Hand-over note: vacuum table for a dicing saw

A saw builder needs an exchangeable vacuum table for a wafer dicing saw, 300 a year. It holds a 150 mm wafer that is stuck on 0.1 mm tape in a steel film frame. The saw cuts, turns the table 90° and cuts again. Dies go down to 1 mm square, and each must be supported.

Fixed by the frame: bore 194, outside 228, 212 across four flats, 1.2 thick. Two locating notches open to the left. They start 60.4 and 63.5 mm either side of the middle line, with floors 87.5 mm from the centre. We must check this on a real frame.

Fixed by the saw:
- Ground seat 150 across, with a 50 H7 socket 6 deep.
- Hold-down vacuum between diameters 70 and 130.
- Wafer vacuum on the axis, 8 mm bore.
- Index pin 6 g6, 4 high, 56 mm left of the axis.
- Holding face 18 mm above the seat.
- Both vacuums 80 kPa below atmosphere; release air 0.5 bar.
- Blade 56 mm across; at full stroke its centre runs 85 mm either way from the middle on every line. It finds its height by electrical touch at holding-face level, beside the wafer area.

Targets:
- Face flat within 0.01 mm and parallel to the seat within 0.015 mm.
- Nothing outside the frame's outline.
- Frame located and held without extra air or control lines, and lifted at one edge with 10 to 30 N.
- No slip at 1 Nm of indexing torque. Angle kept when an operator pushes the frame against one stop with 100 N.
- Under 4 kg, as one person changes it by hand.
- Deionised water with silicon fines, 10 to 40 °C.
- A worn face can be resurfaced.
- Making cost at most 700 euros.

The designer's answer:

Heights are measured from the seating face. The boss reaches 5 mm below it.

**What the saw and the wafer ask**

1. **Loads.** A suction face 151 mm across has 17,900 mm². At 80 kPa it carries 0.08 × 17,900 = 1,430 N downwards. Release air at 0.5 bar lifts it with 0.05 × 17,900 = 900 N. A frame stop takes 100 N sideways.

2. **Blade room.** At full stroke the blade's centre runs 85 mm either way along each line. On a line 62 mm off centre, the frame's bore is only √(97² − 62²) = 75 mm out, so the blade runs over the frame. Frame, stops and fixings must all lie under the holding face.

**A face that supports 1 mm dies**

3. **Porous disc in a steel rim.** A grooved metal plate is cheap, but a 1 mm die can lie wholly over a 1 mm groove. A porous plate out to the edge would draw air through its bare side and give the blade no electrical contact. I choose a porous alumina disc, 151 × 5 mm, with 35 to 40% open pores of 10 to 40 µm. It lies flush in a steel rim 165 mm across. The rim is (165 − 151.2)/2 = 6.9 mm wide. The tape seals on it and the blade touches it, so it stays uncoated.

4. **Support under the disc.** Carried only by an outer ledge, the disc would span 138 mm. Even with the 370 GPa of dense alumina it would sag about 0.03 mm, three times the flatness limit. The pocket floor therefore has eight arc lands inside the ledge. Between them run two ring grooves and four radial channels, 6 wide and 2 deep, and a central well 30 mm across. Over the well the stress is 1.24 × 0.08 × (15/5)² = 0.9 MPa. The channels pass 4 × 6 × 2 = 48 mm², about the same as the 8 mm port's 50 mm².

5. **Bond.** The ledge sets the disc's level. The lands lie 0.1 mm lower and the wall stands 0.1 mm clear, so epoxy has a set thickness in both places. The lands have about 9,240 mm², so release air loads the bond with 900/9,240 = 0.1 MPa.

**A body that stays flat and goes back to the same angle**

6. **Steel.** Aluminium would save about 2 kg, but it expands some 16 µm/m·K more than alumina. Over 20 K, at a radius of 63 mm, that shears the 0.1 mm film by 0.02 mm. Stainless 420 differs by about 3 µm/m·K, or 0.004 mm. The cost limit speaks against hardening after machining, because the warped body would need grinding all over. I use pre-hardened bar and machine it bright.

7. **Seat.** A 50 h6 boss centres the table. A recess 1 mm deep, between diameters 70 and 130, takes the hold-down vacuum: 9,425 mm² × 0.08 = 750 N. The land inside it keeps the two circuits apart, and the land outside it seals against the open air. With a friction of 0.1 at about 55 mm, the seat carries 4 Nm. Release air under the middle takes off up to 0.05 × 3,850 = 190 N, which leaves about 3 Nm.

8. **Index slot.** A 100 N push on the farther frame stop gives 100 × 65.3 = 6.5 Nm, so friction alone would slip. A radial slot, 6 H8 × 10 and 4 deep in the recess floor, takes the saw's pin. Without help from friction, the pin then sees 6.53/0.056 = 117 N. Until it finds the slot, the table rides 3 mm high. The boss is 5 mm long with a 1 mm lead, so about 1 mm of its full diameter is already guiding.

**Holding the frame below the blade**

9. **Drop of 2 mm.** Tape and frame are 1.3 mm thick together. With the frame's seat 2 mm under the holding face, the frame's top lies 0.7 mm under it. A larger drop stretches the tape harder. I estimate 5 to 10 N of lift at 2 mm and 17 to 34 N at 3 mm. From the rim the body slopes down 4 mm in 14, steeper than the tape's 2 in 14.5, so the tape touches nothing between rim and frame.

10. **Magnets, not clips.** A clip over the frame would have only that 0.7 mm for its jaw, and its spring would collect fines. Four NdFeB magnets, 8 × 4 mm, pull an estimated 34 N together on the thin frame.

11. **Separate blocks.** Seats cut in the body would surround each magnet with magnetic 420, which draws the field away from the frame. Four blocks of non-magnetic 304, 6 mm high, carry the magnets 0.3 mm under their tops. Screw heads lie 0.2 mm under, so the taped frame rests on ground steel alone. The left blocks stand at 132° instead of 135°, where a 20° block would run into a locating pin.

12. **Locating pins.** Tall pins are easy to find by hand, but the blade's centre comes within 4 mm of theirs, so it would strike them. Two 3 mm hardened dowels end 0.3 mm under the holding face and stand 7.7 mm above the flange. A push of 100 N at the top of the shank, 7.3 mm up, gives 730/2.65 = 275 MPa, well within the dowel's tensile strength of about 1,480 MPa at its minimum hardness of 460 HV.

13. **Flange.** It follows the frame's outline and is 6 mm thick. M3 × 8 screws engage 4.6 mm and do not come through. Four notches, 50 wide and 9 deep, let a finger under the frame's edge.

**Making 300 a year**

- Body: turned on both sides from a slice of bar, then milled, drilled, tapped and reamed. Boss and seat are ground, with a relief at the boss's root for the wheel. No mould or die is needed.
- Disc: graded alumina grain pressed with a vitrified bond, fired and diamond-ground. It needs stock all round for the scatter of firing, and spare thickness on the face for finishing after bonding.
- Blocks: milled from flat bar with all holes from one side, tumbled, then ground to height in sets of four.
- Bought: dowels ISO 8734 3 m6 × 14, N42 magnets with epoxy over nickel, and M3 × 8 stainless pan-head screws.

**Assembly, with the face finished first**

1. Passivate and dry the body. Spread epoxy on wall and lands, clear of the grooves.
2. Seat the disc on the ledge and cure it under load.
3. Grind and lap disc and rim together from the seating face. Flush the pores through the port.
4. Press in the dowels against a 7.7 mm setting sleeve that stands on the flange.
5. Glue the magnets into the blocks, away from grinding dust.
6. Screw on the blocks with removable thread locker.
7. Measure flatness, parallelism, heights, leakage and frame pull.

**Check against the brief**

- Dies of 1 mm supported: met, with pores of at most 40 µm.
- Holding face at 18 mm: met.
- Flatness and parallelism: specified at 0.005 and 0.010 mm, to be measured on each table. Steel and alumina expand unequally, so how far the bonded face bows at 10 and 40 °C must be worked out before release.
- Blade room: met. The highest items are the pin tips, 0.3 mm under the face.
- Electrical touch: met, on the bare rim.
- Outline: met, 228 round and 212 across flats.
- Frame held without extra lines: met in layout; the pull, and the pins' fit in a real frame's notches, are to be tested.
- Edge lift of 10 to 30 N: estimated at 12 to 15 N, to be tested.
- Indexing at 1 Nm: met, about 3 Nm at worst by estimated friction.
- 100 N on one stop: the angle is kept only within the play of the fits. At most that is 0.03 mm at the index pin and 0.04 mm at the boss, together 0.07/56 rad = 0.07°. The brief gives no tolerance, so the saw builder must say whether this will do; if not, the slot and boss need closer fits.
- Mass: met at 3.5 kg. The body is 409 cm³ × 7.75 = 3.17 kg, the disc about 0.22 kg and the rest 0.11 kg.
- Water and 10 to 40 °C: materials are expected to suit; the bond and the bare 420 are to be tested, and so is whether silicon fines clog the pores.
- Resurfacing: possible, but how often is open. Blocks are unscrewed and pins driven out first, and the pins are set again lower. Each lapping also takes a little off the 18 mm, and as much off the 0.7 mm between frame and blade level. We must ask the saw builder how low the face may go.
- 700 euros: not costed. Body, disc, blocks, bought parts and assembly must be priced at 300 a year before release.

Weak spots:
- The low pins cost some ease of loading. A frame held dead level at face height passes over them, so the operator must bring it in nose down or let it sink on its tape. It must sink 0.8 mm to meet the shank. I estimate 0.9 to 1.1 mm under its own weight, which is a thin margin to be tested.
- Only 2.1 mm of flange remains outside one pin hole. Whether the press fit bulges this wall is still to be calculated; if it does, the hole needs a lighter fit.

design.py (build123d, millimetres) builds the pieces and their assembly, and ends with product, the parts list, where each made piece names the folder of its shop programs. Its other words: joins: how the copies of a body hold; order: each copy with the way it comes from, and how far; stands: false if it is held, hung or bolted down; mounted: what a wall, door or bench holds; part_of: the larger machine; carries: the load of its use; yearly: how many are made in a year; spec: the ratings, loads, sizes and flows of such a product.

FILE: design.py
"""Porous ceramic chuck table of a dicing saw, for 150 mm wafers on a magnetically held film frame."""
from math import cos, hypot, isclose, radians, sin, tan

from build123d import *


# Film frame 150: bore 194, 1.2 thick
FRAME_D, FRAME_FLATS = 228, 212
FRAME_NOTCHES = 60.4, 63.5

# Body, from the underside up
EDGE = 0.3
ROOT_R = 0.5
BOSS_D, BOSS_H, BOSS_LEAD = 50, 5, 1  # h6, centres the table in the saw's base
RELIEF_D, RELIEF_W = 49, 2  # run-out for the grinding wheel
SEAT_D, SEAT_H = 150, 4  # ground face that sits and seals on the base
HOLD_ID, HOLD_OD, HOLD_DEPTH = 70, 130, 1  # hold-down vacuum, 750 N at 80 kPa
INDEX_W, INDEX_L, INDEX_DEPTH = 6, 10, 4  # H8 radial slot for the base's pin, sets the table's angle
INDEX_X = -56  # on the side of the locating pins, within the recess and so clear of both sealing lands
FLANGE_T = 6
TABLE_T = 18  # seating face to holding face
FLATNESS, PARALLEL = 0.005, 0.01  # of the holding face, and of it to the seating face
WALL_D, RIM_D = 193, 165  # within the bore of the film frame
SLOPE_H = 4  # falls away under the tape
NOTCH_W, NOTCH_FLOOR, NOTCH_R, NOTCH_LIP_R = 50, 97, 3.5, 1
NOTCHES = 4
HOLD_Z = BOSS_H + HOLD_DEPTH
FLANGE_Z = BOSS_H + SEAT_H
FLANGE_TOP = FLANGE_Z + FLANGE_T
TOP = BOSS_H + TABLE_T

# Porous disc (wafer chuck 150) and the wafer vacuum under it
DISC_D = 151
DISC_T, DISC_CHAMFER = 5, 0.6
POROSITY, PORE_UM = (35, 40), (10, 40)  # open pores, per cent and micrometres
BOND = 0.1  # epoxy film on the lands, round the disc and round the magnets
PORT_D, WELL_D = 8, 30
RING_DS, CHANNELS = (80, 132), 4
GROOVE_W, GROOVE_DEPTH = 6, 2
POCKET_D = DISC_D + 2 * BOND
POCKET_Z = TOP - DISC_T  # the ledge, which sets the disc level
LAND_Z = POCKET_Z - BOND
GROOVE_Z = POCKET_Z - GROOVE_DEPTH

# Frame blocks: ring sectors on which the film frame 150 rests
BLOCK_R, BLOCK_W, BLOCK_SPAN = 105.5, 16, 20
BLOCK_H = 6  # the frame lies 2 under the holding face and draws the tape tight
BLOCK_ANGLES = 45, 132, -132, -45  # the left pair stands clear of the pins
MAGNET_D = 8
MAGNET_H, MAGNET_SUNK = 4, 0.3  # four pull about 34 N against up to 10 N of the tape
MAGNET_SEAT_D = MAGNET_D + 2 * BOND
MAGNET_Z = BLOCK_H - MAGNET_SUNK - MAGNET_H
SCREW_ANGLE = 7
SCREW_D, SCREW_PITCH, SCREW_L = 3, 0.5, 8
HEAD_D, HEAD_H, HEAD_R = 5.6, 2.4, 1.3
CROSS_L, CROSS_W, CROSS_DEPTH = 3, 0.7, 1.6
CBORE_D = 6.5
CLEAR_D, CBORE_DEPTH = 3.4, 2.6  # the heads stay under the frame

# Locating pins: hardened stainless dowels, m6, one in each notch of the film frame 150
PIN_D, PIN_X, PIN_CROWN = 3, -89, 0.4
PIN_L, PIN_LEAD, PIN_LEAD_ANGLE = 14, 0.5, 15
PIN_HOLE_D = 2.98  # reamed R7, a press fit
PIN_UNDER = 0.3  # the pins stand in line with the cuts, so their tips stay under the holding face
PIN_Z = TOP - PIN_UNDER - PIN_L
PIN_OFF = PIN_D / 2 + 0.3
PIN_PLACES = [(PIN_X, FRAME_NOTCHES[0] + PIN_OFF), (PIN_X, -FRAME_NOTCHES[1] - PIN_OFF)]


def on_block(radius, angle):
    """A point of a block, whose origin is its magnet and whose +y points away from the table's axis."""
    return radius * sin(radians(angle)), radius * cos(radians(angle)) - BLOCK_R


BLOCK_HOLES = [on_block(BLOCK_R, side * SCREW_ANGLE) for side in (-1, 1)]
BLOCK_PLACES = [Rot(Z=angle - 90) * Pos(0, BLOCK_R, FLANGE_TOP) for angle in BLOCK_ANGLES]
SCREW_PLACES = [place * Pos(*hole) for place in BLOCK_PLACES for hole in BLOCK_HOLES]


def circle_edges(part, *wanted):
    """The round edges with the given (diameter, height)."""
    return [edge for edge in part.edges().filter_by(GeomType.CIRCLE) for d, z in wanted
            if abs(edge.radius - d / 2) + abs(edge.arc_center.Z - z) < 1e-4]


def make_body():
    with BuildPart() as body:
        # Flange with four flats and four finger notches
        with BuildSketch(Plane.XY.offset(FLANGE_Z)) as flange:
            Circle(FRAME_D / 2)
            Rectangle(FRAME_FLATS, FRAME_FLATS, mode=Mode.INTERSECT)
            with PolarLocations(NOTCH_FLOOR, NOTCHES):
                Rectangle(NOTCH_W, NOTCH_W, align=(Align.MIN, Align.CENTER), mode=Mode.SUBTRACT)
            for reach, radius in (NOTCH_FLOOR, NOTCH_R), (FRAME_FLATS / 2, NOTCH_LIP_R):
                fillet([v for v in flange.vertices() if isclose(hypot(v.X, v.Y), hypot(reach, NOTCH_W / 2))], radius)
        extrude(amount=FLANGE_T)
        chamfer(body.edges().filter_by(Plane.XY), EDGE)
        # Boss, seat, round wall, slope and rim
        with BuildSketch(Plane.XZ):
            Polygon((0, 0), (BOSS_D / 2 - BOSS_LEAD, 0), (BOSS_D / 2, BOSS_LEAD),
                    (BOSS_D / 2, BOSS_H - RELIEF_W), (RELIEF_D / 2, BOSS_H - RELIEF_W), (RELIEF_D / 2, BOSS_H),
                    (SEAT_D / 2, BOSS_H), (SEAT_D / 2, FLANGE_Z), (WALL_D / 2, FLANGE_Z),
                    (WALL_D / 2, TOP - SLOPE_H), (RIM_D / 2, TOP), (0, TOP), align=None)
        revolve(axis=Axis.Z)
        # Pocket for the disc
        with BuildSketch(Plane.XY.offset(POCKET_Z)):
            Circle(POCKET_D / 2)
        extrude(amount=DISC_T, mode=Mode.SUBTRACT)
        # Room for the epoxy on the lands, inside the ledge
        with BuildSketch(Plane.XY.offset(LAND_Z)):
            Circle(RING_DS[-1] / 2)
        extrude(amount=BOND, mode=Mode.SUBTRACT)
        # Ring grooves, radial channels and well, which leave eight lands and a ledge
        with BuildSketch(Plane.XY.offset(GROOVE_Z)):
            for d in reversed(RING_DS):
                Circle((d + GROOVE_W) / 2)
                Circle((d - GROOVE_W) / 2, mode=Mode.SUBTRACT)
            with PolarLocations(RING_DS[-1] / 4, CHANNELS):
                Rectangle(RING_DS[-1] / 2, GROOVE_W)
            Circle(WELL_D / 2)
        extrude(amount=GROOVE_DEPTH, mode=Mode.SUBTRACT)
        # Hold-down recess
        with BuildSketch(Plane.XY.offset(BOSS_H)):
            Circle(HOLD_OD / 2)
            Circle(HOLD_ID / 2, mode=Mode.SUBTRACT)
        extrude(amount=HOLD_DEPTH, mode=Mode.SUBTRACT)
        # Index slot
        with BuildSketch(Plane.XY.offset(HOLD_Z)), Locations((INDEX_X, 0)):
            SlotOverall(INDEX_L, INDEX_W)
        extrude(amount=INDEX_DEPTH, mode=Mode.SUBTRACT)
        chamfer(body.edges(Select.LAST).group_by(Axis.Z)[0], EDGE)
        # Vacuum port, M3 holes and pin holes
        Hole(PORT_D / 2)
        with Locations(SCREW_PLACES):
            Hole(SCREW_D / 2)
        with Locations(PIN_PLACES):
            Hole(PIN_HOLE_D / 2)
        chamfer(circle_edges(body, (SEAT_D, BOSS_H), (PORT_D, 0)), EDGE)
        fillet(circle_edges(body, (SEAT_D, FLANGE_Z), (POCKET_D, POCKET_Z)), ROOT_R)
    return body.part


def make_porous_disc():
    # Brown open-pored alumina, drawn solid
    with BuildPart() as disc:
        with BuildSketch():
            Circle(DISC_D / 2)
        extrude(amount=DISC_T)
        chamfer(circle_edges(disc, (DISC_D, 0)), DISC_CHAMFER)
    return disc.part


def make_frame_block():
    with BuildPart() as block:
        with BuildSketch():
            with BuildLine():
                inner = CenterArc((0, -BLOCK_R), BLOCK_R - BLOCK_W / 2, 90 - BLOCK_SPAN / 2, BLOCK_SPAN)
                outer = CenterArc((0, -BLOCK_R), BLOCK_R + BLOCK_W / 2, 90 - BLOCK_SPAN / 2, BLOCK_SPAN)
                Line(inner @ 0, outer @ 0)
                Line(inner @ 1, outer @ 1)
            make_face()
        extrude(amount=BLOCK_H)
        with Locations((0, 0, BLOCK_H)):
            Hole(MAGNET_SEAT_D / 2, BLOCK_H - MAGNET_Z)
            chamfer(block.edges().group_by(Axis.Z)[-1], EDGE)
            with Locations(BLOCK_HOLES):
                CounterBoreHole(CLEAR_D / 2, CBORE_D / 2, CBORE_DEPTH)
    return block.part


def make_locating_pin():
    r = PIN_D / 2
    with BuildPart() as pin:
        with BuildSketch(Plane.XZ):
            with BuildLine():
                Polyline((0, PIN_L), (0, 0), (r - PIN_LEAD * tan(radians(PIN_LEAD_ANGLE)), 0), (r, PIN_LEAD), (r, PIN_L - PIN_CROWN))
                TangentArc((0, PIN_L), (r, PIN_L - PIN_CROWN), tangent=(1, 0))
            make_face()
        revolve(axis=Axis.Z)
    return pin.part


def make_magnet():
    with BuildPart() as magnet:
        with BuildSketch():
            Circle(MAGNET_D / 2)
        extrude(amount=MAGNET_H)
        chamfer(magnet.edges().filter_by(GeomType.CIRCLE), 0.2)
    return magnet.part


def make_screw():
    with BuildPart() as screw:
        with BuildSketch():
            Circle(HEAD_D / 2)
        extrude(amount=HEAD_H)
        fillet(circle_edges(screw, (HEAD_D, HEAD_H)), HEAD_R)
        with BuildSketch():
            Circle(SCREW_D / 2)
        extrude(amount=-SCREW_L)
        for plane in Plane.XZ, Plane.YZ:
            with BuildSketch(plane), Locations((0, HEAD_H - CROSS_DEPTH / 2)):
                Trapezoid(CROSS_L, CROSS_DEPTH, 60, rotation=180)
            extrude(amount=CROSS_W / 2, both=True, mode=Mode.SUBTRACT)
    return screw.part


if __name__ == "__main__":
    block, pin, magnet, screw = make_frame_block(), make_locating_pin(), make_magnet(), make_screw()
    assembly = Compound(children=[
        Location() * make_body(),  # Body-1
        Pos(0, 0, POCKET_Z) * make_porous_disc(),  # Porous disc-1
        *[Pos(x, y, PIN_Z) * pin for x, y in PIN_PLACES],  # Locating pin
        *[place * block for place in BLOCK_PLACES],  # Frame block
        *[place * Pos(Z=MAGNET_Z) * magnet for place in BLOCK_PLACES],  # Magnet
        *[place * Pos(Z=BLOCK_H - CBORE_DEPTH) * screw for place in SCREW_PLACES],  # Screw
    ])


def copies(name, places):
    return [f"{name}-{n + 1}" for n in range(len(places))]


BLOCKS, MAGNETS = copies("Frame block", BLOCK_PLACES), copies("Magnet", BLOCK_PLACES)
PINS, SCREWS = copies("Locating pin", PIN_PLACES), copies("Screw", SCREW_PLACES)
FROM_ABOVE = {"from": [0, 0, 1], "travel": 20}

product = {
    "name": "Porous ceramic dicing chuck table, 150 mm",
    "yearly": 300,
    "part_of": "wafer dicing saw",
    "stands": False,
    "mounted": ["Body-1"],  # sucked onto the saw's base, without bolts
    "pieces": {
        "Body": {"folder": "body", "material": "stainless steel 420", "finish": "#85858a stainless steel"},  # pre-hardened bar
        "Porous disc": {"folder": "porous_disc", "material": "ceramic Al2O3", "finish": "#8f7a60 ceramic",
                        "open_porosity_percent": POROSITY, "pore_um": PORE_UM},
        "Frame block": {"folder": "frame_block", "material": "stainless steel 304", "finish": "#85858a stainless steel"},
        "Locating pin": {"bought": f"ISO8734 {PIN_D}x{PIN_L} dowel pin, m6, hardened stainless C1",
                         "material": "stainless steel 420", "finish": "#85858a stainless steel"},
        "Magnet": {"bought": f"MAGNET {MAGNET_D}x{MAGNET_H} N42, epoxy over nickel", "material": "magnet NdFeB", "finish": "#7d7a76 epoxy"},
        "Screw": {"bought": f"ISO7045 M{SCREW_D}x{SCREW_L}", "material": "stainless steel 304", "finish": "stainless steel"},
    },
    "joins": [
        ["Porous disc-1", "Body-1", "glue"],
        *[[pin, "Body-1", "press"] for pin in PINS],
        *[[magnet, block, "glue"] for magnet, block in zip(MAGNETS, BLOCKS)],
        *[[screw, "Body-1", "glue"] for screw in SCREWS],  # screwed in with a removable thread locker
    ],
    "order": [
        {"put": ["Body-1"]},
        {"put": ["Porous disc-1"], **FROM_ABOVE},  # once cured, disc and rim are ground, lapped and flushed together
        {"put": PINS, **FROM_ABOVE},  # pressed until the ram lands on a setting sleeve that stands on the flange
        *[step for block, magnet in zip(BLOCKS, MAGNETS) for step in (
            {"group": f"{block} with magnet", "steps": [{"put": [block]}, {"put": [magnet], **FROM_ABOVE}]},
            {"put": [f"@{block} with magnet"], **FROM_ABOVE})],
        {"put": SCREWS, **FROM_ABOVE},
    ],
    "carries": [{"on": ["Porous disc-1"], "newtons": 1430}],  # 80 kPa on the taped disc, which closes through the body
    "spec": {
        "size": [FRAME_FLATS, FRAME_FLATS, TOP], "grams": 3500,
        "wafer": 150, "mbar": 200, "range_c": [10, 40],
        "vacuum": ["Body-1", "Porous disc-1"],
        "wetted": ["Body-1", "Porous disc-1", *BLOCKS, *MAGNETS, *PINS, *SCREWS],
        "meets": ["deionised water"],
        "mates": [["Porous disc-1", "wafer chuck 150", [0, 0, TOP], [0, 0, 1]],
                  [BLOCKS[0], "seat for film frame 150", [0, 0, FLANGE_TOP + BLOCK_H], [0, 0, 1]],
                  ["Body-1", f"saw table base, spigot {BOSS_D} h6", [0, 0, BOSS_H], [0, 0, -1]],
                  ["Body-1", f"saw table base, index slot {INDEX_W} H8", [INDEX_X, 0, HOLD_Z], [0, 0, -1]]],
        # 0.8 bar below atmosphere; the air enters at the holding face and reaches the grooves through the pores
        "flows": [{"of": "air", "bar": 0.8, "in": [RING_DS[-1] / 2, 0, GROOVE_Z + 1], "out": [0, 0, 1]}],
        "loads": [{"on": "Porous disc-1", "newtons": 900, "way": [0, 0, 1]},  # release air, 0.5 bar
                  {"on": PINS[0], "newtons": 100, "way": [-1, 0, 0]}],  # the frame, pushed hard against one pin
    },
}
